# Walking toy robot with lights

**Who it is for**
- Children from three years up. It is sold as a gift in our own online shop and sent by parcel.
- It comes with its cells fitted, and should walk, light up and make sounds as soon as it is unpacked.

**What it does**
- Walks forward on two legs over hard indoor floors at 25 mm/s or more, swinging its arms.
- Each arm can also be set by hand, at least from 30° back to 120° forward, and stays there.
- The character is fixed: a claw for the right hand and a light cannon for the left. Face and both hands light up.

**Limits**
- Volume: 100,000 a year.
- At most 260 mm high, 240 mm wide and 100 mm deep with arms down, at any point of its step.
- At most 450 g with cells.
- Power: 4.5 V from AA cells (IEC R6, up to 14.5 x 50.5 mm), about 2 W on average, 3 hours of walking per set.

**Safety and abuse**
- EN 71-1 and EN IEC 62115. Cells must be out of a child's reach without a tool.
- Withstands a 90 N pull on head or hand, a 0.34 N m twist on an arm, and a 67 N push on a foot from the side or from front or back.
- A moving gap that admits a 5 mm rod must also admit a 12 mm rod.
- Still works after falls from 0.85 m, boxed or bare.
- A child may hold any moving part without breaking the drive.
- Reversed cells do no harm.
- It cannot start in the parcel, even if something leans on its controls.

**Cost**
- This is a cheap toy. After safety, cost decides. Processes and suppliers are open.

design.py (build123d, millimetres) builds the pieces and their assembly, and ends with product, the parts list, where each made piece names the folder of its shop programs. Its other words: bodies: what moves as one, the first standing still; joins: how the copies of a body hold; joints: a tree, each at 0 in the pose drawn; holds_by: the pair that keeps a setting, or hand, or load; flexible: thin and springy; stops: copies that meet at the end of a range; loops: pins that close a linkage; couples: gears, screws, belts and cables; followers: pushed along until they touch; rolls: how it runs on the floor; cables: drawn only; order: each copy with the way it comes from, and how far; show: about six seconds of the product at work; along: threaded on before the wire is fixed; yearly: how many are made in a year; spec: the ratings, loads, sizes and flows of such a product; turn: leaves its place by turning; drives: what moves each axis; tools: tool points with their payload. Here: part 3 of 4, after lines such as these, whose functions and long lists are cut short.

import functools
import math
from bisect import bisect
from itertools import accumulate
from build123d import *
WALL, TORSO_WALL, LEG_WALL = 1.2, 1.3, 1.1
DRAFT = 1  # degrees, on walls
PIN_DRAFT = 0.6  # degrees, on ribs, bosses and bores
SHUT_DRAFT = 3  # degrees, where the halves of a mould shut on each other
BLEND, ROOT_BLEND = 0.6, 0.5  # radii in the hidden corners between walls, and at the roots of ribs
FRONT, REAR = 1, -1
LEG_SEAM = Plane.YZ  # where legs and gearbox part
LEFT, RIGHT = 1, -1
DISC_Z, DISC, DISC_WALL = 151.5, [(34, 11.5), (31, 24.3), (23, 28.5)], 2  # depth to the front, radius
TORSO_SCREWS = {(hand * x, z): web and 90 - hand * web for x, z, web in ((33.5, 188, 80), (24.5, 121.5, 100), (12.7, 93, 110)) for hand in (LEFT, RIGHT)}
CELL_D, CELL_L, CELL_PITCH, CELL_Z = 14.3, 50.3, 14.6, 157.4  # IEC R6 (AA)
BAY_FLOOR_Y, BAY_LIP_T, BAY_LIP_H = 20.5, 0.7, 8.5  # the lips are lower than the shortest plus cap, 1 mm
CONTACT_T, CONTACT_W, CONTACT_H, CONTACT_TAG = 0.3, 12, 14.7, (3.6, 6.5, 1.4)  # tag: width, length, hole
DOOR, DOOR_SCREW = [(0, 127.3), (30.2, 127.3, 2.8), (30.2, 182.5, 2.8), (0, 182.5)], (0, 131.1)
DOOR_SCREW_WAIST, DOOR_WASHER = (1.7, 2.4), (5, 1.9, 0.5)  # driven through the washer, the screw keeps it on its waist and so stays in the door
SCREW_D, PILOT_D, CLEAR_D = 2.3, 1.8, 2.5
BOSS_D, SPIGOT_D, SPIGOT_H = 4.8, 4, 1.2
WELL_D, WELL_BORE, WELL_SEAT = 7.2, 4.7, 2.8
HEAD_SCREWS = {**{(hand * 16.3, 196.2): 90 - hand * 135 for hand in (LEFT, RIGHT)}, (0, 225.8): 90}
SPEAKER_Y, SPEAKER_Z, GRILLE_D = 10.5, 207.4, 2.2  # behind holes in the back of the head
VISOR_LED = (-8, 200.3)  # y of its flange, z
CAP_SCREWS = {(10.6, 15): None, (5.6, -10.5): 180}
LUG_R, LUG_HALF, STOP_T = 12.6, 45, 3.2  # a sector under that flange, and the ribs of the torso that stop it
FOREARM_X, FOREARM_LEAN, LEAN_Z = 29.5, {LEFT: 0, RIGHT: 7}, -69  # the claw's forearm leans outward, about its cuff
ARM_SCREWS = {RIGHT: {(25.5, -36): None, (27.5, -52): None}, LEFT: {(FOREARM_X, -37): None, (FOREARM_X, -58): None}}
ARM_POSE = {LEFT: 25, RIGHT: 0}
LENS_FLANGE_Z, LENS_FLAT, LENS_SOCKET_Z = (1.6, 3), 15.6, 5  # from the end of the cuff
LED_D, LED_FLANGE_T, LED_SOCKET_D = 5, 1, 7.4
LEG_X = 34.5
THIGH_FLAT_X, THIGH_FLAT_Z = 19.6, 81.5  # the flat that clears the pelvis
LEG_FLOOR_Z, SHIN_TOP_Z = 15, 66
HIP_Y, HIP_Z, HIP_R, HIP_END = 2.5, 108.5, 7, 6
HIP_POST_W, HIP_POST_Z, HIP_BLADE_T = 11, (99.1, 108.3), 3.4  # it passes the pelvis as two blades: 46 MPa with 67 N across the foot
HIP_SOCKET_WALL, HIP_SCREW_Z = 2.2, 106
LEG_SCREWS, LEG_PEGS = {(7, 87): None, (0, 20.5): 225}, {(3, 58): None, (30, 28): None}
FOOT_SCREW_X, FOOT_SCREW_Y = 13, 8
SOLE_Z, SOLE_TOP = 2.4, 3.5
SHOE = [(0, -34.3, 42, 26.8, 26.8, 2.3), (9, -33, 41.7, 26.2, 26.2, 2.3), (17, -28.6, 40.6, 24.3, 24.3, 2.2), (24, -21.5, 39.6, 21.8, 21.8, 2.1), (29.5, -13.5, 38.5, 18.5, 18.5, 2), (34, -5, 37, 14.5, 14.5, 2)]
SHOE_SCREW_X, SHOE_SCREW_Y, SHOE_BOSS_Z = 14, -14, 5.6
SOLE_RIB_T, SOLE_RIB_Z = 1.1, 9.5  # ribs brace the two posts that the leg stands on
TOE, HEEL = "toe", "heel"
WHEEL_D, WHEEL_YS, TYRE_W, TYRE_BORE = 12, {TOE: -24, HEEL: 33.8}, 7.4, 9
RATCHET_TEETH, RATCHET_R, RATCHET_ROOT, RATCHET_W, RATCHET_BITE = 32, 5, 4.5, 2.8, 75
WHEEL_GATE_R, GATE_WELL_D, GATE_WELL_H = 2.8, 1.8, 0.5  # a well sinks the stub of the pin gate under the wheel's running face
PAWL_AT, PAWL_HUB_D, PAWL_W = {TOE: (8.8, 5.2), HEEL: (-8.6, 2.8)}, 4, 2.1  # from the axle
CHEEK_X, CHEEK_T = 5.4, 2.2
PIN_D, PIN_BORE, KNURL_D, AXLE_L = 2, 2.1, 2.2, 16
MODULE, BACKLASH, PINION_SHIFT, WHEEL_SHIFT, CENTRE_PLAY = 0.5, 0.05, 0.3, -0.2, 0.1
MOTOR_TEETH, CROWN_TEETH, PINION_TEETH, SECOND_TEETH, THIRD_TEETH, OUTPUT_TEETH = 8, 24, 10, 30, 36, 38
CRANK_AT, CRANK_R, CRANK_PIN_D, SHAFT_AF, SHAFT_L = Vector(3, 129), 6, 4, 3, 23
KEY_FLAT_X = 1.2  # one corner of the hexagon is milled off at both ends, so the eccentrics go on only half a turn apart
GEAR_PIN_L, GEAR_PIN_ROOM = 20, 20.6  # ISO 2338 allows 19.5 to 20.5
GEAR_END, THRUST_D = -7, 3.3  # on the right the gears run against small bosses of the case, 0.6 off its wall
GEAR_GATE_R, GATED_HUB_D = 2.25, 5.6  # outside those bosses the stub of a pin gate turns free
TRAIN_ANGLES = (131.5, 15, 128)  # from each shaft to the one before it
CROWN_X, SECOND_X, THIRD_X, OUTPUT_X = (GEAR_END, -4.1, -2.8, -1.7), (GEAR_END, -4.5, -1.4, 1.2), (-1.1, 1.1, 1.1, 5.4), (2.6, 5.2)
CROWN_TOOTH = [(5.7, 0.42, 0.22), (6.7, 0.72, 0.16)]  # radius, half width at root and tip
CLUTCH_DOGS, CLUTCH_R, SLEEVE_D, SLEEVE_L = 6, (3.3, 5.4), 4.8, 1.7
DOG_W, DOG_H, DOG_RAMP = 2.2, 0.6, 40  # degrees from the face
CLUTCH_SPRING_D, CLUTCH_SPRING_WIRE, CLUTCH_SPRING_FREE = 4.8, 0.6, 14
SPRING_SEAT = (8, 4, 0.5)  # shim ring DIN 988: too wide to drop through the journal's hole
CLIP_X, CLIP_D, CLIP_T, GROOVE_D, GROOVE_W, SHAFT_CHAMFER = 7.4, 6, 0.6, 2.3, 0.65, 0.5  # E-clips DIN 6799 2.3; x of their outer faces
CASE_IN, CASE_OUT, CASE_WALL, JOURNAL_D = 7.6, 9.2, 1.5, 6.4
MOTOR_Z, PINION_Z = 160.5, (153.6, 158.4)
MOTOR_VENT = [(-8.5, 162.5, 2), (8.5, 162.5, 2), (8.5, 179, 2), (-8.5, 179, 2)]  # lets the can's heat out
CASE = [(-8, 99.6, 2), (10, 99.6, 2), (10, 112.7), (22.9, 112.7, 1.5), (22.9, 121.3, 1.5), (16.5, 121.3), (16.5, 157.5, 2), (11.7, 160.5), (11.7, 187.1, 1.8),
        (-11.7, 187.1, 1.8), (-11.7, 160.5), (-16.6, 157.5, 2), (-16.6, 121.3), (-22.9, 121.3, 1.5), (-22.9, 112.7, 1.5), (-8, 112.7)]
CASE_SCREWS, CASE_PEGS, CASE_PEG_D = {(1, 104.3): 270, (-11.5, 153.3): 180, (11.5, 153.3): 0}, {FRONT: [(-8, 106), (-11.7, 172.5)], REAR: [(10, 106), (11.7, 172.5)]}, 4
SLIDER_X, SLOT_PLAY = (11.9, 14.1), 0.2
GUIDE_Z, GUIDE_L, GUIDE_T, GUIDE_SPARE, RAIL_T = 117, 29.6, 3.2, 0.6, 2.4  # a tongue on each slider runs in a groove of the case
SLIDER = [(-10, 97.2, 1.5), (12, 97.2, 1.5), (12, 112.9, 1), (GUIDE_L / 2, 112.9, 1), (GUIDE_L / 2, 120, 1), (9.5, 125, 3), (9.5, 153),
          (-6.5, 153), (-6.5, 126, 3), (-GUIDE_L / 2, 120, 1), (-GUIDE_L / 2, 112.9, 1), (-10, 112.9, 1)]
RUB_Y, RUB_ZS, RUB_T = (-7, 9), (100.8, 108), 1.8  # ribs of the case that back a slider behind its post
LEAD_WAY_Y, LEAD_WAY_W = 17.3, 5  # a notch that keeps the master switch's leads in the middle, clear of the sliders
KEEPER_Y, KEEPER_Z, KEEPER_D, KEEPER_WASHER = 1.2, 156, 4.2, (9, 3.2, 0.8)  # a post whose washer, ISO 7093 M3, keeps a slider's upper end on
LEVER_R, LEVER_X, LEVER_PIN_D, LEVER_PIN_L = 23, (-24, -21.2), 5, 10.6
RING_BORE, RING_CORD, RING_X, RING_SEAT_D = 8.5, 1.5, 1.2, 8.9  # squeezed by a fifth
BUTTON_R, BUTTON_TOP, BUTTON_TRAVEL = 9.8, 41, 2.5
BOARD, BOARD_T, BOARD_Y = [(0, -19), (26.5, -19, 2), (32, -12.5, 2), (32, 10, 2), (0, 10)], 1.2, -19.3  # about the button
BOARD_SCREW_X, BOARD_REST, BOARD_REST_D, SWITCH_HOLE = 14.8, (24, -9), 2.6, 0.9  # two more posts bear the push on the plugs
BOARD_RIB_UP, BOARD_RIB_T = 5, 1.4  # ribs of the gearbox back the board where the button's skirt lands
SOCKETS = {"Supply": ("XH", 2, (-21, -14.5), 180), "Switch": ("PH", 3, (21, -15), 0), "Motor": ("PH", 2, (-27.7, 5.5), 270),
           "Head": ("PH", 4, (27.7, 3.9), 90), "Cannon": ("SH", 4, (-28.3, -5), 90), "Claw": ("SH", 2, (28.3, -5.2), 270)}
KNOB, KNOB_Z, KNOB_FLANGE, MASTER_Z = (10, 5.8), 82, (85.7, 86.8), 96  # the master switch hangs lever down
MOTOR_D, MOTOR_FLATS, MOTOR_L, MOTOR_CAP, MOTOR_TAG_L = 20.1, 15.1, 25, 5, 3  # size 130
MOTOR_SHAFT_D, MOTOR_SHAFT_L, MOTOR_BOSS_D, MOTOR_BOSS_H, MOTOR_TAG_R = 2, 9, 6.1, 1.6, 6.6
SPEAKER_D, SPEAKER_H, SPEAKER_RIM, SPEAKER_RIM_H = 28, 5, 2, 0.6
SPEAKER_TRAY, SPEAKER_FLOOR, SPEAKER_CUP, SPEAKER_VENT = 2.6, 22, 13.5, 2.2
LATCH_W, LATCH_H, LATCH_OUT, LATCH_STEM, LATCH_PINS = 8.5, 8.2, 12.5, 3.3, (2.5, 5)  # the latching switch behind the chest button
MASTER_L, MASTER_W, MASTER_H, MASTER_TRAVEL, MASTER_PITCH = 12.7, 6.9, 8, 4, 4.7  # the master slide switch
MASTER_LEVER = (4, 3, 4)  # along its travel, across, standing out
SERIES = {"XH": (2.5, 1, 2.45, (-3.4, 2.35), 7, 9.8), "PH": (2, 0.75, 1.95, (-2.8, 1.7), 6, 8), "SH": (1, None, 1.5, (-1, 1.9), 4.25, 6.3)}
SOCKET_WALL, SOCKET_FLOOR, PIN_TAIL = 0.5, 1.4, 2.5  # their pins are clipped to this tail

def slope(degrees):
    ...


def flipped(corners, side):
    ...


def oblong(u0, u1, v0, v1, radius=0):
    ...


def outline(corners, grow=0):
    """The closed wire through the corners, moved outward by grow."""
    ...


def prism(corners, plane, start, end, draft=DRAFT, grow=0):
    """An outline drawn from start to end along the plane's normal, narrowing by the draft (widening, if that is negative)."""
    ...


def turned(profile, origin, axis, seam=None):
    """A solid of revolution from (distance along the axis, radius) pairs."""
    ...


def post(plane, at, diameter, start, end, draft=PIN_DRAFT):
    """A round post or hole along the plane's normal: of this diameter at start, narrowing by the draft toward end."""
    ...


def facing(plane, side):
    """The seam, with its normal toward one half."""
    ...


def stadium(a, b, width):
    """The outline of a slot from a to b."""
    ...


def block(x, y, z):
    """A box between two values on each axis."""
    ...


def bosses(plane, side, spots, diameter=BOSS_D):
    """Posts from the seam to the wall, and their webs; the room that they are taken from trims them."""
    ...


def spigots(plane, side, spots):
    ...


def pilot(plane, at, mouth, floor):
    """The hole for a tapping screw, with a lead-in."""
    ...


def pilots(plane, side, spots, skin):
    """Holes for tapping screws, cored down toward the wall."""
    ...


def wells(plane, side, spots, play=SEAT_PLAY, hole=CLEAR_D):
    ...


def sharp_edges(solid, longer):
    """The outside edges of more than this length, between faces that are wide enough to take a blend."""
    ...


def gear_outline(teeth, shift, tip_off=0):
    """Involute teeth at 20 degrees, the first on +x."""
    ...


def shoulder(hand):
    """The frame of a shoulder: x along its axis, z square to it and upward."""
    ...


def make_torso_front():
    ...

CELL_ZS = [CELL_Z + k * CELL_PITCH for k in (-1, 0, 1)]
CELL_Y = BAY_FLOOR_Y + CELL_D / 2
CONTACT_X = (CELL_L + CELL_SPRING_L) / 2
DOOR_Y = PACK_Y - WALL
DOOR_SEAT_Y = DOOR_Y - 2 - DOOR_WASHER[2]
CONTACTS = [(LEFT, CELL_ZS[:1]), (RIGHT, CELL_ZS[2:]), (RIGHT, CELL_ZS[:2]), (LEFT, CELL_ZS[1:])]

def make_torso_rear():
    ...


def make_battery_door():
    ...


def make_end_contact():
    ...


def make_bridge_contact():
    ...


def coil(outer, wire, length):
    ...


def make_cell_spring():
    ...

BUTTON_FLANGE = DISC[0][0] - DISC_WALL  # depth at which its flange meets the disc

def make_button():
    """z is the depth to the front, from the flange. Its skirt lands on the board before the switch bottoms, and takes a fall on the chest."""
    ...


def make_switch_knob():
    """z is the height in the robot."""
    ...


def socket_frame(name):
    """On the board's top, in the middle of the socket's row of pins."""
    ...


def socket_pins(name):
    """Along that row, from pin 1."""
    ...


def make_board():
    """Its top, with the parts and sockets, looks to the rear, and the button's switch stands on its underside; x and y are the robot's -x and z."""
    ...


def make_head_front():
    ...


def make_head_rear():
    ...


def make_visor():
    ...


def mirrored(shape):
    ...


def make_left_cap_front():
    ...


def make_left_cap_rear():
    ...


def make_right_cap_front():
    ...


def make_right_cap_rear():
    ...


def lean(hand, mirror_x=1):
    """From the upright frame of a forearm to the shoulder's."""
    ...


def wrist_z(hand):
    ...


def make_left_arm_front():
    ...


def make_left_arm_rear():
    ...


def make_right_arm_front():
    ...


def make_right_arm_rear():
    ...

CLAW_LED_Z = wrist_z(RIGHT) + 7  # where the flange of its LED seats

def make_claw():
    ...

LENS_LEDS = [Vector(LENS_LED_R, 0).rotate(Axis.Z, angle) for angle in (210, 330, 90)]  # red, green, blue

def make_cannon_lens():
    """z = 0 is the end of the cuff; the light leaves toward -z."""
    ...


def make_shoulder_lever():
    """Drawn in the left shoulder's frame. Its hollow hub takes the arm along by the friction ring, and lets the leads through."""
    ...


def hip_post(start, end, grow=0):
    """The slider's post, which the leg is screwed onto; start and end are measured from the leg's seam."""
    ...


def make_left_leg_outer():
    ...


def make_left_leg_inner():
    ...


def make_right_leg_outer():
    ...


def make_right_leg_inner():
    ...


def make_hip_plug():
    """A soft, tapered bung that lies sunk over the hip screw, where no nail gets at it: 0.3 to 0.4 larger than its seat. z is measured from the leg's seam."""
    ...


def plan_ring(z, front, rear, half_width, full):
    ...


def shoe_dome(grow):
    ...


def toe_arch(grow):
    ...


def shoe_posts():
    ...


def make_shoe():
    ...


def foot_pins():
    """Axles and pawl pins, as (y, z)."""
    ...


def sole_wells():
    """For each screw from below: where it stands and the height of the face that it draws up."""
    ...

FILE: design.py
def sole_frame():
    """The wheels' cheeks, the screws' posts and the ribs, blended into the plate.

    Ribs run from each of the leg's posts to the shoe's screw and to the heel wheel's cheek, and across both posts to the shoe's walls, which that rib keeps in place.
    """
    heel = (CHEEK_X + CHEEK_T / 2, WHEEL_YS[HEEL] + PAWL_AT[HEEL][0] - 1.2)
    ways = [((hand * FOOT_SCREW_X, FOOT_SCREW_Y), (hand * x, y)) for hand in (LEFT, RIGHT) for x, y in ((SHOE_SCREW_X, SHOE_SCREW_Y + 3.5), heel)]
    with BuildPart() as frame:
        add(block((-40, 40), (-50, 50), (SOLE_Z, SOLE_TOP)))
        for end, y in WHEEL_YS.items():
            first, last = sorted((y, y + PAWL_AT[end][0]))
            add([prism(flipped(oblong(CHEEK_X, CHEEK_X + CHEEK_T, first - 2.7, last + 2.7), hand), Plane.XY, SOLE_TOP, LEG_FLOOR_Z - 1.2 * (end == TOE), PIN_DRAFT) for hand in (LEFT, RIGHT)])
        add([prism(stadium(a, b, SOLE_RIB_T), Plane.XY, SOLE_RIB_Z, SOLE_TOP, -PIN_DRAFT) for a, b in (*ways, ((-30, FOOT_SCREW_Y), (30, FOOT_SCREW_Y)))])
        add([post(Plane.XY, at, WELL_D, top, SOLE_TOP, -DRAFT) for at, top in sole_wells()])
        fillet(frame.edges().filter_by_position(Axis.Z, SOLE_TOP - 0.01, SOLE_TOP + 0.01), ROOT_BLEND)
    return frame.part & shoe_dome(-LEG_WALL - 0.12)


def make_sole():
    _, front, rear, half_width, _, full = SHOE[1]
    with BuildPart() as sole:
        add(shoe_dome(0) & block((-40, 40), (-50, 50), (SOLE_Z, SOLE_TOP)))
        add(sole_frame())
        with BuildSketch(Plane.XY.offset(SOLE_Z)):
            with Locations(*[(0, y) for y in WHEEL_YS.values()]):
                Rectangle(2 * CHEEK_X, WHEEL_D - 0.1)
        extrude(amount=SOLE_TOP + ROOT_BLEND - SOLE_Z, mode=Mode.SUBTRACT)
        behind = Solid.make_loft([plan_ring(z, front + gap, rear, half_width - gap, full) for z, gap in ((0, 2), (13, 1.8))], ruled=True)
        add((shoe_dome(0) & toe_arch(0) & block((-40, 40), (-50, 50), (SOLE_TOP, 20))) - behind)
        add([turned([(SHOE_BOSS_Z, WELL_D / 2), (SHOE_BOSS_Z + 1.2, WELL_D / 2 - 0.05)], at, (0, 0, 1)) - post(Plane.XY, at, BOSS_D - 0.1, SHOE_BOSS_Z, SHOE_BOSS_Z + 2, -8)
             for at in shoe_posts()])  # rims that centre the shoe's bosses
        holes = [turned([(0, WELL_BORE / 2 + top * slope(DRAFT)), (top - WALL, WELL_BORE / 2), (top - WALL, CLEAR_D / 2), (top + 1, CLEAR_D / 2)], at, (0, 0, 1)) for at, top in sole_wells()]
        add(holes + [post(LEG_SEAM, at, PIN_D, -10, 10, 0) for at in foot_pins()], mode=Mode.SUBTRACT)
    return sole.part


WHEEL_W = TYRE_W + RATCHET_W + 0.2


def polar(r, degrees):
    return Vector(r, 0).rotate(Axis.Z, degrees)


def make_wheel():
    """Its ratchet's steep faces look backward at the top, so the pawl lets it roll forward only."""
    with BuildPart() as wheel:
        with BuildSketch(Plane.XY.offset(WHEEL_W / 2)):
            Polygon(*[polar(r, RATCHET_BITE + 0.5 + 360 * k / RATCHET_TEETH) for k in range(RATCHET_TEETH) for r in (RATCHET_ROOT, RATCHET_R)], align=None)
        extrude(amount=-RATCHET_W)
        with BuildSketch(Plane.XZ):
            seat, end, web = TYRE_BORE / 2, -WHEEL_W / 2, WHEEL_W / 2 - RATCHET_W
            Polygon((0, web), (seat - 0.2, web), (seat - 0.3, end + 0.5), (seat - 0.6, end), (3.2, end), (3.1, web - 0.5), (2.05, web - 0.5), (1.95, end), (0, end), align=None)
        revolve(axis=Axis.Z)
        Hole(PIN_BORE / 2)
        add(post(Plane.XY, (WHEEL_GATE_R, 0), GATE_WELL_D, WHEEL_W / 2, WHEEL_W / 2 - GATE_WELL_H, 20), mode=Mode.SUBTRACT)
    return wheel.part


def make_tyre():
    """Its bore is 0.26 (3%) under its seat on the wheel; z as on the wheel."""
    bore, low, high = TYRE_BORE / 2, 0.2 - WHEEL_W / 2, WHEEL_W / 2 - RATCHET_W
    with BuildPart() as tyre:
        with BuildSketch(Plane.XZ) as section:
            Polygon((bore - 0.43, low), (WHEEL_D / 2, low), (WHEEL_D / 2, high), (bore - 0.33, high), align=None)
            fillet(section.vertices().group_by(Axis.X)[-1], 0.5)
        revolve(axis=Axis.Z)
    return tyre.part


def pawl(end, corners):
    """About its pin; its own weight lays it on the ratchet, and the tooth's push draws it in. The corners are measured from the axle."""
    with BuildPart() as piece:
        with BuildSketch(Plane.XY.offset(WHEEL_W / 2)):
            Polygon(*[Vector(corner) - Vector(PAWL_AT[end]) for corner in corners], align=None)
            Circle(PAWL_HUB_D / 2)
        extrude(amount=-PAWL_W)
        add(post(Plane.XY, (0, 0), PAWL_HUB_D, WHEEL_W / 2 - PAWL_W, -WHEEL_W / 2))
        Hole(PIN_BORE / 2)
    return piece.part


PAWL_TIP = polar(RATCHET_ROOT + 0.05, RATCHET_BITE)
PAWL_BACK = PAWL_TIP + polar(2, RATCHET_BITE - 52)


def make_toe_pawl():
    """Stands behind its wheel and props a tooth."""
    y, z = PAWL_AT[TOE]
    return pawl(TOE, [PAWL_TIP, PAWL_BACK, (y, z - 1.2), (y, z + 1.8), PAWL_TIP + polar(2.2, RATCHET_BITE)])


def make_heel_pawl():
    """Lies ahead of its wheel and hooks a tooth, so that the wheel can stand at the very heel."""
    y, z = PAWL_AT[HEEL]
    return pawl(HEEL, [PAWL_TIP, PAWL_BACK, (2.6, 7.4), (-3.2, 7.4), (y - 0.8, z + 1.6), (y + 1, z - 1.2), (-2.4, 5.4), polar(5.6, RATCHET_BITE)])


# ---------------------------------------------------------------- gearbox
# Gears and eccentrics turn about their own z, which is the robot's x; their x and y are the robot's y and z.
THIRD_AT, SECOND_AT, CROWN_AT = list(accumulate((polar(MODULE * (teeth + PINION_TEETH) / 2 + CENTRE_PLAY, angle) for teeth, angle in zip((OUTPUT_TEETH, THIRD_TEETH, SECOND_TEETH), TRAIN_ANGLES)), initial=CRANK_AT))[1:]
GEAR_PINS = (THIRD_AT, SECOND_AT, CROWN_AT)
CLUTCH_SPRING_L = OUTPUT_X[0] + CLIP_X - CLIP_T - SPRING_SEAT[2]
ECCENTRIC_D = 2 * CRANK_R + CRANK_PIN_D + 0.6


def spur(teeth, z0, z1):
    shift, tip_off = (WHEEL_SHIFT, 0) if teeth > 20 else (PINION_SHIFT, 0.04)
    return Solid.extrude(Pos(0, 0, z0) * gear_outline(teeth, shift, tip_off), (0, 0, z1 - z0))


def gear_hub(face):
    """From a gear's face to the left wall of the case."""
    return post(Plane.XY, (0, 0), 3.7, face, CASE_IN - 0.2)


def make_pinion():
    """Pressed on the motor's plain shaft, as the motor's maker asks; the crown gear's hub lies under its end."""
    with BuildPart() as pinion:
        with BuildSketch():
            add(gear_outline(MOTOR_TEETH, 0.25, 0.04))
            Circle(MOTOR_SHAFT_D / 2 - 0.02, mode=Mode.SUBTRACT)
        extrude(amount=PINION_Z[1] - PINION_Z[0])
    return pinion.part


def make_crown_gear():
    end, back, root, tip = CROWN_X
    tooth = Solid.make_loft([Wire.make_polygon([(r, -wide, root), (r, wide, root), (r, narrow, tip), (r, -narrow, tip)]) for r, wide, narrow in CROWN_TOOTH], ruled=True)
    with BuildPart() as gear:
        add(spur(PINION_TEETH, end, back))
        with BuildSketch(Plane.XY.offset(back)):
            Circle(CROWN_TOOTH[-1][0] + 0.06)
        extrude(amount=root - back)
        with PolarLocations(0, CROWN_TEETH):
            add(tooth)
        add(gear_hub(root))
        Hole(PIN_BORE / 2)
    return gear.part


def compound_gear(teeth, faces):
    """A wheel and a pinion, with a spacer between them."""
    with BuildPart() as gear:
        add(spur(teeth, *faces[:2]))
        add(spur(PINION_TEETH, *faces[2:]))
        add(post(Plane.XY, (0, 0), MODULE * (PINION_TEETH + 2.6), faces[2], faces[0] + 1, -DRAFT))
        add(gear_hub(faces[3]))
        if faces[0] > GEAR_END:
            add(post(Plane.XY, (0, 0), GATED_HUB_D, faces[0], GEAR_END))
        Hole(PIN_BORE / 2)
        add(post(Plane.XY, (0, 0), PIN_BORE, faces[3], CASE_IN, -PIN_DRAFT), mode=Mode.SUBTRACT)
    return gear.part

def make_second_gear():
    return compound_gear(SECOND_TEETH, SECOND_X)


def make_third_gear():
    return compound_gear(THIRD_TEETH, THIRD_X)


def dog(play):
    """A greased clutch tooth. With the drag of the sliding gear's teeth and bore, it lets go at 0.076, 0.092 and 0.114 N m for a friction of 0.1, 0.15 and 0.2."""
    root, tip = DOG_W / 2 + 2 * play, DOG_W / 2 + 2 * play - (DOG_H + play) / slope(DOG_RAMP)
    face = OUTPUT_X[1]
    return Solid.make_loft([Wire.make_polygon([(r, -root, face), (r, root, face), (r, tip, face - DOG_H - play), (r, -tip, face - DOG_H - play)]) for r in (CLUTCH_R[0] - 2 * play, CLUTCH_R[1] - 0.2 + 2 * play)], ruled=True)


def hexagon_bore(play, mouth, keyed=False):
    """For the crank shaft, which comes in at the lead-in at mouth and goes toward +z. The flats carry the torque, and a clip or a slider keeps the piece on."""
    corners = [polar((SHAFT_AF / 2 + play) / math.cos(math.radians(30)), 60 * k) for k in range(6)]
    if keyed:
        cut = (corners[0].X - KEY_FLAT_X - 0.05) * slope(60)
        corners[:1] = [Vector(KEY_FLAT_X + 0.05, way * cut) for way in (-1, 1)]
    rings = [Plane.XY.offset(z) * outline([(p.X, p.Y) for p in corners], grow) for z, grow in ((mouth - 0.1, 0.3), (mouth + 0.5, 0), (SHAFT_L, 0))]
    return Solid.make_loft(rings, ruled=True)


def make_output_gear():
    """Free on the collar's sleeve: it drives through the clutch."""
    with BuildPart() as gear:
        add(spur(OUTPUT_TEETH, *OUTPUT_X))
        with PolarLocations(0, CLUTCH_DOGS):
            add(dog(0.03), mode=Mode.SUBTRACT)
        with Locations((0, 0, OUTPUT_X[1])):
            CounterBoreHole(SHAFT_AF / math.sqrt(3) + 0.08, SLEEVE_D / 2 + 0.05, SLEEVE_L + 0.1)
    return gear.part


def make_clutch_collar():
    """Pressed on the shaft; its clip takes the thrust of the spring."""
    with BuildPart() as collar:
        with BuildSketch(Plane.XY.offset(OUTPUT_X[1])):
            Circle(CLUTCH_R[1])
        extrude(amount=CLIP_X - CLIP_T - OUTPUT_X[1])
        with BuildSketch(Plane.XY.offset(OUTPUT_X[1])):
            Circle(SLEEVE_D / 2)
        extrude(amount=-SLEEVE_L)
        with PolarLocations(0, CLUTCH_DOGS):
            add(dog(0))
        add(hexagon_bore(-0.03, OUTPUT_X[1] - SLEEVE_L), mode=Mode.SUBTRACT)
    return collar.part


def make_clutch_spring():
    """Presses with 11 N, and 12.5 N on the crest of the dogs, between its seat and the output gear."""
    return coil(CLUTCH_SPRING_D, CLUTCH_SPRING_WIRE, CLUTCH_SPRING_L)


def make_crank_shaft():
    with BuildPart() as shaft:
        with BuildSketch():
            RegularPolygon(SHAFT_AF / 2, 6, major_radius=False)
        extrude(amount=SHAFT_L / 2, both=True)
        with BuildSketch(Plane.XZ):  # a chamfer and a clip's groove at each end
            end, r = SHAFT_L / 2, SHAFT_AF / math.sqrt(3) - SHAFT_CHAMFER
            Polygon((r, end), (r + 1, end - 1), (r + 1, end), align=None)
            with Locations((GROOVE_D / 2, CLIP_X)):
                Rectangle(1, GROOVE_W, align=(Align.MIN, Align.MAX))
            mirror(about=Plane.XZ)
        revolve(axis=Axis.Z, mode=Mode.SUBTRACT)
        with BuildSketch(Plane.YZ.offset(KEY_FLAT_X)):  # from each groove to the end
            with GridLocations(1, SHAFT_L, 1, 2):
                Rectangle(SHAFT_AF, SHAFT_L - 2 * CLIP_X + GROOVE_W)
        extrude(amount=1, mode=Mode.SUBTRACT)
    return shaft.part


def make_eccentric():
    """Pressed on the shaft. Its hub is the crank's journal; its pin stands on +y, and its key on +x."""
    face = SLIDER_X[0] - 0.3
    with BuildPart() as wheel:
        with BuildSketch(Plane.XY.offset(CASE_OUT + 0.2)):
            Circle(ECCENTRIC_D / 2)
        extrude(amount=face - CASE_OUT - 0.2)
        add(turned([(CLIP_X, JOURNAL_D / 2 - 0.3), (CASE_IN + 0.1, JOURNAL_D / 2), (face - 1, JOURNAL_D / 2)], (0, 0, 0), (0, 0, 1)))
        add(turned([(face - 1, CRANK_PIN_D / 2), (SLIDER_X[1], CRANK_PIN_D / 2), (SLIDER_X[1] + 0.3, CRANK_PIN_D / 2 - 0.3)], (0, CRANK_R, 0), (0, 0, 1)))
        add(post(Plane.XY, (0, CRANK_R), 1.6, CASE_OUT, SLIDER_X[1] - 1), mode=Mode.SUBTRACT)
        add(hexagon_bore(-0.03, CLIP_X, keyed=True), mode=Mode.SUBTRACT)
    return wheel.part


def case_notches(side):
    """The seat of the motor's boss, the opening for its terminals, and the way of the master switch's leads."""
    return [post(Plane.XY, (CROWN_AT.Z, CROWN_AT.X), MOTOR_BOSS_D + 0.1, MOTOR_Z - 2.5, MOTOR_Z + 1, 0),
            prism(oblong(-8, 8, MOTOR_Z + MOTOR_L - 0.5, MOTOR_Z + 30), LEG_SEAM, -side, 12 * side, SHUT_DRAFT),
            prism(oblong(-26, -LEAD_WAY_Y, GUIDE_Z - 7, GUIDE_Z + 7), LEG_SEAM, -side, LEAD_WAY_W / 2 * side, SHUT_DRAFT)]


def case_half(side):
    rail, reach = SLIDER_X[0] - 0.2, GUIDE_L / 2 + CRANK_R + GUIDE_SPARE
    half, floor, mouth = GUIDE_T / 2 + 0.1, GEAR_PIN_ROOM / 2, CASE_IN if side == LEFT else 0.1 - GEAR_END
    with BuildPart() as skin:
        add(prism(CASE, LEG_SEAM, 0, CASE_OUT * side))
        fillet(skin.faces().sort_by(Axis.X)[-(side == LEFT)].edges().filter_by_position(Axis.Z, CRANK_AT.Y, 2 * MOTOR_Z), CASE_WALL)
        add(prism(oblong(-reach - 1.2, reach + 1.2, GUIDE_Z - half - RAIL_T, GUIDE_Z + half + RAIL_T, 1.5), LEG_SEAM, CASE_OUT * side, rail * side, 0))
        add(prism(oblong(-reach, reach, GUIDE_Z - half, GUIDE_Z + half, 1.2), LEG_SEAM, CASE_OUT * side, SLIDER_X[1] * side, 0), mode=Mode.SUBTRACT)
        add(post(LEG_SEAM, CRANK_AT, ECCENTRIC_D + 0.7, CASE_OUT * side, SLIDER_X[1] * side, 0), mode=Mode.SUBTRACT)
        add([prism(oblong(*RUB_Y, z - RUB_T / 2, z + RUB_T / 2), LEG_SEAM, CASE_OUT * side, rail * side) for z in RUB_ZS])
        add([prism(oblong(BOARD_Y + 0.1, -15.5, DISC_Z + up - BOARD_RIB_T / 2, DISC_Z + up + BOARD_RIB_T / 2), LEG_SEAM, 0, CASE_OUT * side, PIN_DRAFT) for up in (-BOARD_RIB_UP, BOARD_RIB_UP)])
        add(prism(oblong(KEEPER_Y - 2.15, KEEPER_Y + 2.15, KEEPER_Z - 3.5, KEEPER_Z + 3.5, 1), LEG_SEAM, CASE_OUT * side, rail * side, DRAFT, 0.1))
        add(post(LEG_SEAM, (KEEPER_Y, KEEPER_Z), KEEPER_D, rail * side, (SLIDER_X[1] + 0.2) * side))
        add([post(LEG_SEAM, at, 4.6, CASE_OUT * side, (floor + 0.9) * side, 5) for at in GEAR_PINS])
        add([turned([(-1, CASE_PEG_D / 2), (3.3, CASE_PEG_D / 2), (3.8, CASE_PEG_D / 2 - 0.5)], (0, y, z), (0, -end, 0), (-side, 0, 0)) for end in (FRONT, REAR) for y, z in CASE_PEGS[end]])
        split(bisect_by=facing(LEG_SEAM, side))
    with BuildPart() as room:
        add(prism([corner[:2] for corner in CASE], LEG_SEAM, 0, CASE_IN * side, grow=-CASE_WALL))
        add(prism(oblong(-15, 15, MOTOR_Z - CASE_WALL, MOTOR_Z), LEG_SEAM, -side, CASE_OUT * side, -PIN_DRAFT, -0.05), mode=Mode.SUBTRACT)  # the motor stands on it
        fillet([edge for edge in sharp_edges(room.part, 1) if side * edge.center().X > 1], CASE_WALL / 2)
        thrust = [post(LEG_SEAM, at, THRUST_D, -mouth, -CASE_OUT, -10) for at in GEAR_PINS if side == RIGHT]
        add(bosses(LEG_SEAM, side, CASE_SCREWS, WELL_D if side == LEFT else BOSS_D) + thrust, mode=Mode.SUBTRACT)
    with BuildPart() as case:
        add(skin.part)
        add(room.part, mode=Mode.SUBTRACT)
        add(case_notches(side), mode=Mode.SUBTRACT)
        add(prism(MOTOR_VENT, LEG_SEAM, side, SLIDER_X[0] * side), mode=Mode.SUBTRACT)
        add([turned([(mouth - 0.1, PIN_D / 2 + 0.4), (mouth + 0.3, PIN_D / 2 + 0.01), (floor, PIN_D / 2 + 0.01)], (0, at.X, at.Y), (side, 0, 0)) for at in GEAR_PINS], mode=Mode.SUBTRACT)
        add(post(LEG_SEAM, CRANK_AT, JOURNAL_D + 0.15, 0, SLIDER_X[0] * side, 0), mode=Mode.SUBTRACT)
        add(pilot(LEG_SEAM, (KEEPER_Y, KEEPER_Z), (SLIDER_X[1] + 0.2) * side, (CASE_IN + 0.8) * side), mode=Mode.SUBTRACT)
        if side == RIGHT:
            add(spigots(LEG_SEAM, side, CASE_SCREWS))
        add(wells(LEG_SEAM, side, CASE_SCREWS) if side == LEFT else pilots(LEG_SEAM, side, CASE_SCREWS, skin.part), mode=Mode.SUBTRACT)
    return case.part


def make_gearbox_left():
    return case_half(LEFT)


def make_gearbox_right():
    return case_half(RIGHT)


LEVER_PIN_AT = (shoulder(LEFT) * Pos(LEVER_X[0] - LEVER_PIN_L + 1.1, 0, -LEVER_R)).position  # where it passes through the left slider


def hip_slit():
    """Parts the post into its two blades, from the slider's plate to just outside the pelvis. Its flanks lean, for there the mould shuts."""
    half, (low, high) = HIP_POST_W / 2 + 0.04, HIP_POST_Z
    slit = prism(oblong(HIP_Y - HIP_POST_W, HIP_Y + HIP_POST_W, low + HIP_BLADE_T, high - HIP_BLADE_T), LEG_SEAM, SLIDER_X[0] - 1, THIGH_FLAT_X, PIN_DRAFT, 0.08)
    return slit & prism(oblong(HIP_Y - half, HIP_Y + half, low, high), LEG_SEAM, THIGH_FLAT_X + 0.5, SLIDER_X[0] - 2, -SHUT_DRAFT)


def make_left_slider():
    """Carries a leg: the crank pin runs in its lower upright slot, the shoulder lever's pin in the upper one."""
    keeper_slot, root, tip = 2 * (CRANK_R + GUIDE_SPARE) + KEEPER_D, SLIDER_X[1], LEG_X - WALL
    section = oblong(HIP_Y - HIP_POST_W / 2, HIP_Y + HIP_POST_W / 2, *HIP_POST_Z, 0.8)
    with BuildPart() as slider:
        with BuildSketch(LEG_SEAM.offset(SLIDER_X[0])):
            add(Face(outline(SLIDER)))
            with Locations((KEEPER_Y, KEEPER_Z)):
                RectangleRounded(keeper_slot + 4, KEEPER_WASHER[0], 3.5)
                SlotOverall(keeper_slot, KEEPER_D + 0.4, mode=Mode.SUBTRACT)
            with Locations(CRANK_AT):
                SlotOverall(2 * CRANK_R + CRANK_PIN_D + 0.8, CRANK_PIN_D + SLOT_PLAY, rotation=90, mode=Mode.SUBTRACT)
            with Locations((0, LEVER_PIN_AT.Z + 0.4)):
                SlotOverall(LEVER_PIN_D + 2.6, LEVER_PIN_D + SLOT_PLAY, rotation=90, mode=Mode.SUBTRACT)
        extrude(amount=root - SLIDER_X[0])
        with BuildSketch(LEG_SEAM.offset(SLIDER_X[0])):  # the guide's tongue
            with Locations((0, GUIDE_Z)):
                RectangleRounded(GUIDE_L, GUIDE_T, 1)
        extrude(amount=CASE_OUT + 0.2 - SLIDER_X[0])
        chamfer(slider.faces().sort_by(Axis.X)[0].edges(), 0.3)
        add(prism(section, LEG_SEAM, root, root + 0.5, 35, 0.3))  # blends the post into the plate
        add(Pos(LEG_X, 0, 0) * hip_post(root - LEG_X, -WALL))
        chamfer(slider.faces().sort_by(Axis.X)[-1].edges(), 0.4)
        add(hip_slit(), mode=Mode.SUBTRACT)
        boss = prism(oblong(HIP_Y - SCREW_D, HIP_Y + SCREW_D, HIP_SCREW_Z - SCREW_D, HIP_Z, 2), LEG_SEAM, tip + 1, root, -PIN_DRAFT, -0.1)
        add(prism(section, LEG_SEAM, tip + 0.5, THIGH_FLAT_X + 2, PIN_DRAFT, -1.75) - boss, mode=Mode.SUBTRACT)  # cores the post
        add(pilot(LEG_SEAM, (HIP_Y, HIP_SCREW_Z), tip, tip - 10), mode=Mode.SUBTRACT)
    return slider.part


def make_right_slider():
    return mirrored(make_left_slider())


# ---------------------------------------------------------------- bought parts
UP, DOWN = (Align.CENTER, Align.CENTER, Align.MIN), (Align.CENTER, Align.CENTER, Align.MAX)


def make_motor():
    """z = 0 is the front of its can."""
    with BuildPart() as motor:
        for top, less, length in ((0, 0, MOTOR_L - MOTOR_CAP), (MOTOR_CAP - MOTOR_L, 1, MOTOR_CAP)):  # can and end cap
            with BuildSketch(Plane.XY.offset(top)):
                Circle((MOTOR_D - less) / 2)
                Rectangle(2 * MOTOR_D, MOTOR_FLATS - less, mode=Mode.INTERSECT)
            extrude(amount=-length)
        fillet(motor.faces().sort_by(Axis.Z)[-1].edges(), 0.9)
        Cylinder(MOTOR_BOSS_D / 2, MOTOR_BOSS_H, align=UP)
        Cylinder(MOTOR_SHAFT_D / 2 + 0.02, 2 * MOTOR_BOSS_H + 2, mode=Mode.SUBTRACT)
        with Locations((0, 0, -MOTOR_L)):
            Cylinder(MOTOR_BOSS_D / 2, MOTOR_TAG_L / 2, align=DOWN)  # rear bearing
            with GridLocations(2 * MOTOR_TAG_R, 1, 2, 1):
                Box(0.4, 2, MOTOR_TAG_L, align=DOWN)
    return motor.part


def make_motor_shaft():
    with BuildPart() as shaft:
        with Locations((0, 0, MOTOR_SHAFT_L)):
            Cylinder(MOTOR_SHAFT_D / 2, MOTOR_SHAFT_L + MOTOR_BOSS_H + 0.9, align=DOWN)
        chamfer(shaft.edges().group_by(Axis.Z)[-1], 0.2)
    return shaft.part


def make_speaker_basket():
    a, b, g = SPEAKER_D / 2 - SPEAKER_RIM - 0.8, SPEAKER_FLOOR / 2, -SPEAKER_RIM_H
    with BuildPart() as basket:
        with BuildSketch(Plane.XZ):  # 0.5 mm sheet, pressed to a tray with a flat rim
            with BuildLine():
                Polyline((0, -SPEAKER_TRAY), (b, -SPEAKER_TRAY), (a, g), (SPEAKER_D / 2, g), (SPEAKER_D / 2, g - 0.5), (a + 0.5, g - 0.5), (b + 0.4, -SPEAKER_TRAY - 0.5), (0, -SPEAKER_TRAY - 0.5), close=True)
            make_face()
        revolve(axis=Axis.Z)
        with PolarLocations((SPEAKER_CUP + SPEAKER_FLOOR) / 4, 6):
            Cylinder(SPEAKER_VENT / 2, 100, mode=Mode.SUBTRACT)
        with Locations((0, 0, -SPEAKER_H)):
            Cylinder(SPEAKER_CUP / 2, SPEAKER_H - SPEAKER_TRAY, align=UP)  # the magnet in its cup
        fillet(basket.edges().group_by(Axis.Z)[0], 0.5)
    return basket.part


def make_speaker_cone():
    a, g, c = SPEAKER_D / 2 - SPEAKER_RIM, -SPEAKER_RIM_H, SPEAKER_CUP * 0.36
    roll, low = 0.07 * SPEAKER_D, -SPEAKER_TRAY + 0.6
    with BuildPart() as cone:
        with BuildSketch(Plane.XZ):  # rim, roll, cone and dome: one curve drawn twice, 0.25 mm apart
            with BuildLine():
                for up in (0, 0.25):
                    Line((a - 0.02, g + up), (a - 0.8, g + up))
                    ThreePointArc((a - 0.8, g + up), (a - 0.8 - roll / 2, g + up + 0.1 * roll), (a - 0.8 - roll, g + up))
                    Line((a - 0.8 - roll, g + up), (c, low + up))
                    ThreePointArc((c, low + up), (c / 2, low + up + 0.19 * c), (0, low + up + 0.25 * c))
                Line((a - 0.02, g), (a - 0.02, g + 0.25))
                Line((0, low + 0.25 * c), (0, low + 0.25 * c + 0.25))
            make_face()
        revolve(axis=Axis.Z)
    return cone.part


def make_speaker_gasket():
    with BuildPart() as gasket:
        Cylinder(SPEAKER_D / 2, SPEAKER_RIM_H, align=DOWN)
        Cylinder(SPEAKER_D / 2 - SPEAKER_RIM, SPEAKER_RIM_H, align=DOWN, mode=Mode.SUBTRACT)
    return gasket.part


def make_speaker_terminals():
    wide = (SPEAKER_FLOOR - SPEAKER_CUP) / 2 - 0.6
    with BuildPart() as terminals:
        with Locations((0, -(SPEAKER_FLOOR + SPEAKER_CUP) / 4, -SPEAKER_TRAY - 0.5)):
            Box(SPEAKER_CUP * 0.38, wide, 0.6, align=DOWN)
        with Locations((-SPEAKER_CUP * 0.1, -(SPEAKER_FLOOR + SPEAKER_CUP) / 4, -SPEAKER_TRAY - 1.1), (SPEAKER_CUP * 0.1, -(SPEAKER_FLOOR + SPEAKER_CUP) / 4, -SPEAKER_TRAY - 1.1)):
            Cylinder(min(wide, SPEAKER_CUP * 0.2) * 0.4, 0.2, align=DOWN)  # solder
    return terminals.part


def make_button_switch():
    with BuildPart() as switch:
        Box(LATCH_W, LATCH_W, LATCH_H, align=UP)
        chamfer(switch.faces().sort_by(Axis.Z)[-1].edges(), 0.3)
        with Locations((0, 0, LATCH_H)):
            Box(LATCH_STEM + 0.2, LATCH_STEM + 0.2, 3, mode=Mode.SUBTRACT)
        with Locations((0, 0, LATCH_H - 0.7)):  # room for the stem's foot, which the lip above holds in
            Box(LATCH_STEM + 1.2, LATCH_STEM + 1.2, BUTTON_TRAVEL + 1.2, align=DOWN, mode=Mode.SUBTRACT)
        with GridLocations(*LATCH_PINS, 3, 2):
            Box(0.6, 0.3, 3.5, align=DOWN)
    return switch.part


def make_button_switch_stem():
    with BuildPart() as stem:
        with Locations((0, 0, LATCH_H - 1.75)):
            Box(LATCH_STEM + 1, LATCH_STEM + 1, 1, align=UP)
            Box(LATCH_STEM, LATCH_STEM, LATCH_OUT - LATCH_H + 1.75, align=UP)
        chamfer(stem.faces().sort_by(Axis.Z)[-1].edges(), 0.3)
    return stem.part


def make_master_switch():
    with BuildPart() as switch:
        Box(MASTER_L - 0.4, MASTER_W - 0.4, MASTER_H, align=UP)
        with Locations((0, 0, MASTER_H)):
            Box(MASTER_L, MASTER_W, MASTER_H - 0.8, align=DOWN)  # steel frame folded round the base
            Box(MASTER_LEVER[0] + MASTER_TRAVEL + 0.2, MASTER_LEVER[1] + 0.2, 2, mode=Mode.SUBTRACT)
        with GridLocations(MASTER_PITCH, 1, 3, 1):
            Box(1.2, 0.4, 3.2, align=DOWN)
    return switch.part


def make_master_switch_lever():
    """At the -x end of its travel."""
    with BuildPart() as lever:
        with Locations((-MASTER_TRAVEL / 2, 0, MASTER_H + MASTER_LEVER[2])):
            Box(*MASTER_LEVER[:2], MASTER_LEVER[2] + 0.95, align=DOWN)
    return lever.part


def plug_section(name, play):
    """The part of a plug that goes into its socket, with the key on one long side."""
    _, _, end, sides, *_ = SERIES[SOCKETS[name][0]]
    with BuildSketch(Plane.XY.offset(SOCKET_FLOOR)) as section:
        with Locations((0, sum(sides) / 2)):
            Rectangle(2 * (socket_pins(name)[-1] + end - SOCKET_WALL), sides[1] - sides[0] - 2 * SOCKET_WALL)
        with Locations((0, sides[0] + SOCKET_WALL)):
            Rectangle(end / 2 + play, SOCKET_WALL + play)
    return section.sketch


def socket_posts(name, less=0):
    """The square pins that the contacts of the plug grip."""
    pitch, *_, height, _ = SERIES[SOCKETS[name][0]]
    half = (pitch / 4 - less) / 2
    return [block((x - half, x + half), (-half, half), (SOCKET_FLOOR, height - 1)) for x in socket_pins(name)]


def make_socket(name):
    _, hole, end, sides, height, _ = SERIES[SOCKETS[name][0]]
    with BuildPart() as socket:
        with Locations((0, sum(sides) / 2)):
            Box(2 * (socket_pins(name)[-1] + end), sides[1] - sides[0], height, align=UP)
        extrude(plug_section(name, 0.1), height, mode=Mode.SUBTRACT)
        add(socket_posts(name))
        if hole:
            with Locations(*[(x, 0) for x in socket_pins(name)]):
                Box(0.64 * hole, 0.64 * hole, PIN_TAIL, align=DOWN)
    return socket.part


def make_plug(name):
    """As it sits in its socket."""
    *_, mated = SERIES[SOCKETS[name][0]]
    with BuildPart() as plug:
        extrude(plug_section(name, 0), mated - SOCKET_FLOOR)
        chamfer(plug.faces().sort_by(Axis.Z)[0].edges(), 0.1)
        add(socket_posts(name, 0.04), mode=Mode.SUBTRACT)
    return plug.part


def make_screw(length):
    """Pan-head tapping screw with a cross recess."""
    with BuildPart() as screw:
        with BuildSketch(Plane.XZ):
            Polygon((0, -length), (0.25, -length), (SCREW_D / 2, 1.84 - length), (SCREW_D / 2, 0), (2.2, 0), (2.2, 1.1), (1.45, 1.9), (0, 1.9), align=None)
        revolve(axis=Axis.Z)
        with BuildSketch(Plane.XY.offset(1.9)):
            Rectangle(2.4, 0.5)
            Rectangle(0.5, 2.4)
        extrude(amount=-1.1, mode=Mode.SUBTRACT)
    return screw.part


def make_captive_screw():
    waist, length = DOOR_SCREW_WAIST
    with BuildPart() as screw:
        add(make_screw(8))
        add(Pos(0, 0, -length) * coil(SCREW_D + 1, (SCREW_D + 1 - waist) / 2, length), mode=Mode.SUBTRACT)
    return screw.part


def make_washer(outer, bore, thickness):
    return coil(outer, (outer - bore) / 2, thickness)


def make_clip():
    """DIN 6799, open toward +x."""
    with BuildPart() as clip:
        with BuildSketch():
            Circle(CLIP_D / 2)
            Circle(GROOVE_D / 2, mode=Mode.SUBTRACT)
            Rectangle(CLIP_D, 0.84 * GROOVE_D, align=(Align.MIN, Align.CENTER), mode=Mode.SUBTRACT)
        extrude(amount=CLIP_T)
    return clip.part


def make_pin(length):
    """ISO 2338."""
    with BuildPart() as pin:
        Cylinder(PIN_D / 2, length, align=UP)
        chamfer(pin.edges().filter_by(GeomType.CIRCLE), 0.2)
    return pin.part


def make_axle():
    """A straight knurl at its +z end bites into the cheek."""
    with BuildPart() as axle:
        add(make_pin(AXLE_L))
        with BuildSketch(Plane.XY.offset(AXLE_L - 0.3)):
            Polygon(*[polar((KNURL_D if k % 2 else PIN_D - 0.1) / 2, 15 * k) for k in range(24)], align=None)
        extrude(amount=-CHEEK_T)
    return axle.part


def make_o_ring():
    """As it sits on its seat, a little stretched."""
    with BuildPart() as ring:
        Torus((RING_SEAT_D + RING_CORD) / 2, RING_CORD / 2)
    return ring.part


def make_led():
    with BuildPart() as led:
        with BuildSketch(Plane.XZ):
            with BuildLine():
                Polyline((0, 8.6), (0, 0), (2.9, 0), (2.9, 1), (LED_D / 2, 1), (LED_D / 2, 6.1))
                RadiusArc((LED_D / 2, 6.1), (0, 8.6), -LED_D / 2)
            make_face()
        revolve(axis=Axis.Z)
        with GridLocations(2.5, 1, 2, 1):
            Box(0.5, 0.5, 4, align=DOWN)
    return led.part


def make_cell():
    with BuildPart() as cell:
        Cylinder(CELL_D / 2, CELL_L - 1.2, align=UP)
        chamfer(cell.edges().filter_by(GeomType.CIRCLE), 0.4)
        Cylinder(2.55, CELL_L, align=UP)
    return cell.part


# ---------------------------------------------------------------- places
HANDS = {LEFT: "left", RIGHT: "right"}


def pointing(at, z, x=None):
    return Plane(at, x_dir=x, z_dir=z).location


def arm_place(hand):
    return shoulder(hand) * Rot(-ARM_POSE[hand], 0, 0)


def lever_place(hand):
    return shoulder(hand) * Rot(0, 0, 0 if hand == LEFT else 180)


def leg_place(hand):
    return Pos(hand * LEG_X, 0, 0)


def on_shaft(at, degrees=0):
    """For a piece that turns about the robot's x, at (y, z)."""
    return LEG_SEAM.location * Pos(*at) * Rot(0, 0, degrees)


def seam_screws(spots, hand=LEFT):
    return [pointing((hand * x, WELL_SEAT, z), (0, 1, 0)) for x, z in spots]


def meshing(phase, teeth, toward):
    """The angle of a pinion that meshes with a wheel at this phase."""
    return toward + 180 + 180 / PINION_TEETH + (toward - phase) * teeth / PINION_TEETH


THIRD_PHASE = meshing(0, OUTPUT_TEETH, TRAIN_ANGLES[0])
SECOND_PHASE = meshing(THIRD_PHASE, THIRD_TEETH, TRAIN_ANGLES[1])
CROWN_PHASE = meshing(SECOND_PHASE, SECOND_TEETH, TRAIN_ANGLES[2])
PINION_PHASE = 180 + 180 / MOTOR_TEETH + (CROWN_PHASE - 90) * CROWN_TEETH / MOTOR_TEETH
MOTOR_PLACE = pointing((0, CROWN_AT.X, MOTOR_Z), (0, 0, -1), (0, 1, 0))
BOARD_PLACE = pointing((0, BOARD_Y - BOARD_T, DISC_Z), (0, 1, 0), (-1, 0, 0))
SWITCH_PLACE = BOARD_PLACE * Rot(0, 180, 0)
SOCKET_PLACES = {name: BOARD_PLACE * socket_frame(name) for name in SOCKETS}
MASTER_PLACE = pointing((0, 0, MASTER_Z), (0, 0, -1), (1, 0, 0))
SPEAKER_PLACE = pointing((0, SPEAKER_Y, SPEAKER_Z), (0, 1, 0), (-1, 0, 0))
LENS_PLACE = arm_place(LEFT) * Pos(FOREARM_X, 0, wrist_z(LEFT))
VISOR_LED_PLACE = pointing((0, *VISOR_LED), (0, -1, 0), (1, 0, 0))
CLAW_PLACE = arm_place(RIGHT) * lean(RIGHT, RIGHT)
CLAW_LED_PLACE = CLAW_PLACE * pointing((-FOREARM_X, 0, CLAW_LED_Z + LED_FLANGE_T), (0, 0, -1), (1, 0, 0))
GUN_LED_PLACES = [LENS_PLACE * pointing((p.X, p.Y, LENS_SOCKET_Z + LED_FLANGE_T), (0, 0, -1), (1, 0, 0)) for p in LENS_LEDS]
CELL_WAYS = (LEFT, RIGHT, LEFT)  # where each cell's plus points, from the lowest up
WHEELS = [(hand, end) for hand in HANDS for end in WHEEL_YS]
ARM_TURN = (LUG_HALF - 90, 180 - LUG_HALF)  # back and forward, from hanging
SWING = round(math.degrees(math.asin(CRANK_R / LEVER_R)), 1)


def pawl_pin(end):
    return WHEEL_YS[end] + PAWL_AT[end][0], WHEEL_D / 2 + PAWL_AT[end][1]


def contact_place(hand, cells):
    return pointing((hand * (CONTACT_X + CONTACT_T), BAY_FLOOR_Y, sum(cells) / len(cells)), (-hand, 0, 0), (0, 0, hand))


if __name__ == "__main__":
    screw, short_screw, long_screw = make_screw(8), make_screw(6), make_screw(10)
    lever, o_ring, led, cell, cell_spring = make_shoulder_lever(), make_o_ring(), make_led(), make_cell(), make_cell_spring()
    shoe, sole, wheel, tyre, plug, axle = make_shoe(), make_sole(), make_wheel(), make_tyre(), make_hip_plug(), make_axle()
    toe_pawl, heel_pawl, clip = make_toe_pawl(), make_heel_pawl(), make_clip()
    eccentric, gear_pin, washer, end_contact, bridge_contact = make_eccentric(), make_pin(GEAR_PIN_L), make_washer(*KEEPER_WASHER), make_end_contact(), make_bridge_contact()
    assembly = Compound(children=[
        Location() * make_torso_front(),  # Torso front-1
        Location() * make_torso_rear(),  # Torso rear-1
        *[place * screw for place in seam_screws(TORSO_SCREWS)],  # Torso screw
        Location() * make_battery_door(),  # Battery door-1
        pointing((DOOR_SCREW[0], DOOR_Y - 0.6, DOOR_SCREW[1]), (0, 1, 0)) * make_captive_screw(),  # Door screw-1
        pointing((DOOR_SCREW[0], DOOR_SEAT_Y, DOOR_SCREW[1]), (0, 1, 0)) * make_washer(*DOOR_WASHER),  # Door washer-1
        *[contact_place(*contact) * end_contact for contact in CONTACTS[:2]],  # End contact
        *[contact_place(*contact) * bridge_contact for contact in CONTACTS[2:]],  # Bridge contact
        *[pointing((-way * CONTACT_X, CELL_Y, z), (way, 0, 0)) * cell_spring for way, z in zip(CELL_WAYS, CELL_ZS)],  # Cell spring
        *[pointing((way * (CONTACT_X - CELL_L), CELL_Y, z), (way, 0, 0)) * cell for way, z in zip(CELL_WAYS, CELL_ZS)],  # Cell
        pointing((0, -BUTTON_FLANGE, DISC_Z), (0, -1, 0), (1, 0, 0)) * make_button(),  # Button-1
        BOARD_PLACE * make_board(),  # Board-1
        *[pointing((hand * BOARD_SCREW_X, BOARD_Y, DISC_Z), (0, 1, 0)) * screw for hand in HANDS],  # Board screw
        SWITCH_PLACE * make_button_switch(),  # Button switch-1
        SWITCH_PLACE * make_button_switch_stem(),  # Button switch stem-1
        SOCKET_PLACES["Supply"] * make_socket("Supply"),  # Supply socket-1
        SOCKET_PLACES["Supply"] * make_plug("Supply"),  # Supply plug-1
        SOCKET_PLACES["Switch"] * make_socket("Switch"),  # Switch socket-1
        SOCKET_PLACES["Switch"] * make_plug("Switch"),  # Switch plug-1
        SOCKET_PLACES["Motor"] * make_socket("Motor"),  # Motor socket-1
        SOCKET_PLACES["Motor"] * make_plug("Motor"),  # Motor plug-1
        SOCKET_PLACES["Head"] * make_socket("Head"),  # Head socket-1
        SOCKET_PLACES["Head"] * make_plug("Head"),  # Head plug-1
        SOCKET_PLACES["Cannon"] * make_socket("Cannon"),  # Cannon socket-1
        SOCKET_PLACES["Cannon"] * make_plug("Cannon"),  # Cannon plug-1
        SOCKET_PLACES["Claw"] * make_socket("Claw"),  # Claw socket-1
        SOCKET_PLACES["Claw"] * make_plug("Claw"),  # Claw plug-1
        MASTER_PLACE * make_master_switch(),  # Master switch-1
        MASTER_PLACE * make_master_switch_lever(),  # Master switch lever-1
        Pos(-MASTER_TRAVEL / 2, 0, 0) * make_switch_knob(),  # Switch knob-1
        Location() * make_head_front(),  # Head front-1
        Location() * make_head_rear(),  # Head rear-1
        *[place * screw for place in seam_screws(HEAD_SCREWS)],  # Head screw
        Location() * make_visor(),  # Visor-1
        VISOR_LED_PLACE * led,  # Green LED-1
        SPEAKER_PLACE * make_speaker_basket(),  # Speaker-1
        SPEAKER_PLACE * make_speaker_cone(),  # Speaker cone-1
        SPEAKER_PLACE * make_speaker_gasket(),  # Speaker gasket-1
        SPEAKER_PLACE * make_speaker_terminals(),  # Speaker terminals-1
        Location() * make_gearbox_left(),  # Gearbox left-1
        Location() * make_gearbox_right(),  # Gearbox right-1
        *[pointing((WELL_SEAT, *at), (1, 0, 0)) * screw for at in CASE_SCREWS],  # Gearbox screw
        MOTOR_PLACE * make_motor(),  # Motor-1
        MOTOR_PLACE * make_motor_shaft(),  # Motor shaft-1
        Location((0, CROWN_AT.X, PINION_Z[0]), (0, 0, PINION_PHASE)) * make_pinion(),  # Pinion-1
        *[on_shaft(at) * Pos(0, 0, -GEAR_PIN_L / 2) * gear_pin for at in GEAR_PINS],  # Gear pin

        on_shaft(CROWN_AT, CROWN_PHASE) * make_crown_gear(),  # Crown gear-1
        on_shaft(SECOND_AT, SECOND_PHASE) * make_second_gear(),  # Second gear-1
        on_shaft(THIRD_AT, THIRD_PHASE) * make_third_gear(),  # Third gear-1
        on_shaft(CRANK_AT) * make_output_gear(),  # Output gear-1
        on_shaft(CRANK_AT) * make_crank_shaft(),  # Crank shaft-1
        on_shaft(CRANK_AT) * make_clutch_collar(),  # Clutch collar-1
        *[on_shaft(CRANK_AT, 90) * Pos(0, 0, x) * clip for x in (-CLIP_X, CLIP_X - CLIP_T)],  # Shaft clip
        on_shaft(CRANK_AT) * Pos(0, 0, CLIP_T - CLIP_X) * make_washer(*SPRING_SEAT),  # Spring seat-1
        on_shaft(CRANK_AT) * Pos(0, 0, OUTPUT_X[0] - CLUTCH_SPRING_L) * make_clutch_spring(),  # Clutch spring-1
        *[on_shaft(CRANK_AT) * Rot(turn, 0, 0) * eccentric for turn in (0, 180)],  # Eccentric
        Location() * make_left_slider(),  # Left slider-1
        Location() * make_right_slider(),  # Right slider-1
        *[pointing((hand * (SLIDER_X[1] + 0.2), KEEPER_Y, KEEPER_Z), (hand, 0, 0)) * washer for hand in HANDS],  # Slider washer
        *[pointing((hand * (SLIDER_X[1] + 0.2 + KEEPER_WASHER[2]), KEEPER_Y, KEEPER_Z), (hand, 0, 0)) * short_screw for hand in HANDS],  # Slider screw
        *[lever_place(hand) * lever for hand in HANDS],  # Shoulder lever
        *[lever_place(hand) * pointing((RING_X, 0, 0), (1, 0, 0)) * o_ring for hand in HANDS],  # Friction ring
        arm_place(LEFT) * make_left_cap_front(),  # Left cap front-1
        arm_place(LEFT) * make_left_cap_rear(),  # Left cap rear-1
        arm_place(RIGHT) * make_right_cap_front(),  # Right cap front-1
        arm_place(RIGHT) * make_right_cap_rear(),  # Right cap rear-1
        *[arm_place(hand) * place * screw for hand in HANDS for place in seam_screws(CAP_SCREWS, hand)],  # Cap screw
        arm_place(LEFT) * make_left_arm_front(),  # Left arm front-1
        arm_place(LEFT) * make_left_arm_rear(),  # Left arm rear-1
        arm_place(RIGHT) * make_right_arm_front(),  # Right arm front-1
        arm_place(RIGHT) * make_right_arm_rear(),  # Right arm rear-1
        *[arm_place(hand) * place * screw for hand in HANDS for place in seam_screws(ARM_SCREWS[hand], hand)],  # Arm screw
        CLAW_PLACE * make_claw(),  # Claw-1
        CLAW_LED_PLACE * led,  # Green LED-2
        LENS_PLACE * make_cannon_lens(),  # Cannon lens-1
        GUN_LED_PLACES[0] * led,  # Red LED-1
        GUN_LED_PLACES[1] * led,  # Green LED-3
        GUN_LED_PLACES[2] * led,  # Blue LED-1
        leg_place(LEFT) * make_left_leg_outer(),  # Left leg outer-1
        leg_place(LEFT) * make_left_leg_inner(),  # Left leg inner-1
        leg_place(RIGHT) * make_right_leg_outer(),  # Right leg outer-1
        leg_place(RIGHT) * make_right_leg_inner(),  # Right leg inner-1
        *[pointing((hand * (LEG_X - WELL_SEAT), *at), (-hand, 0, 0)) * screw for hand in HANDS for at in LEG_SCREWS],  # Leg screw
        *[pointing((hand * (LEG_X + WALL), HIP_Y, HIP_SCREW_Z), (hand, 0, 0)) * long_screw for hand in HANDS],  # Hip screw
        *[pointing((hand * LEG_X, HIP_Y, HIP_Z), (hand, 0, 0)) * plug for hand in HANDS],  # Hip plug
        *[leg_place(hand) * shoe for hand in HANDS],  # Shoe
        *[leg_place(hand) * sole for hand in HANDS],  # Sole
        *[leg_place(hand) * pointing((*at, top - WALL), (0, 0, -1)) * screw for hand in HANDS for at, top in sole_wells()],  # Foot screw
        *[leg_place(hand) * on_shaft((WHEEL_YS[end], WHEEL_D / 2)) * wheel for hand, end in WHEELS],  # Wheel
        *[leg_place(hand) * on_shaft((WHEEL_YS[end], WHEEL_D / 2)) * tyre for hand, end in WHEELS],  # Tyre
        *[leg_place(hand) * on_shaft(pawl_pin(TOE)) * toe_pawl for hand in HANDS],  # Toe pawl
        *[leg_place(hand) * on_shaft(pawl_pin(HEEL)) * heel_pawl for hand in HANDS],  # Heel pawl
        *[leg_place(hand) * on_shaft(at) * Pos(0, 0, -AXLE_L / 2) * axle for hand in HANDS for at in foot_pins()],  # Foot pin
    ])


# ---------------------------------------------------------------- product
def copies(name, first, last):
    return [f"{name}-{k}" for k in range(first, last + 1)]


def xyz(point):
    return [round(v, 3) for v in Vector(point)]


def spot(place, *point):
    return (place * Pos(*point)).position


def made(name, material, finish, **flags):
    return {name: {"folder": name.lower().replace(" ", "_"), "material": material, "finish": finish, **flags}}


def put(names, way, travel):
    return {"put": [names] if isinstance(names, str) else names, "from": xyz(way), "travel": travel}


def lead(colour, d, start, *points, end):
    """A stranded lead through (body, point) pairs; start and end are its directions there."""
    places = [Vector(p) for _, p in points]
    ways = [Vector(start), *((b - a).normalized() + (c - b).normalized() for a, b, c in zip(places, places[1:], places[2:])), Vector(end)]
    return {"d": d, "finish": f"{colour} plastic", "through": [[on, xyz(p), xyz(way.normalized())] for (on, _), p, way in zip(points, places, ways)]}


def in_torso(*points):
    return [("torso", p) for p in points]


def at_plug(name, pin, out=0):
    """Where a lead leaves its plug."""
    *_, sides, _, mated = SERIES[SOCKETS[name][0]]
    return spot(SOCKET_PLACES[name], socket_pins(name)[pin - 1], sum(sides) / 2, mated + out)
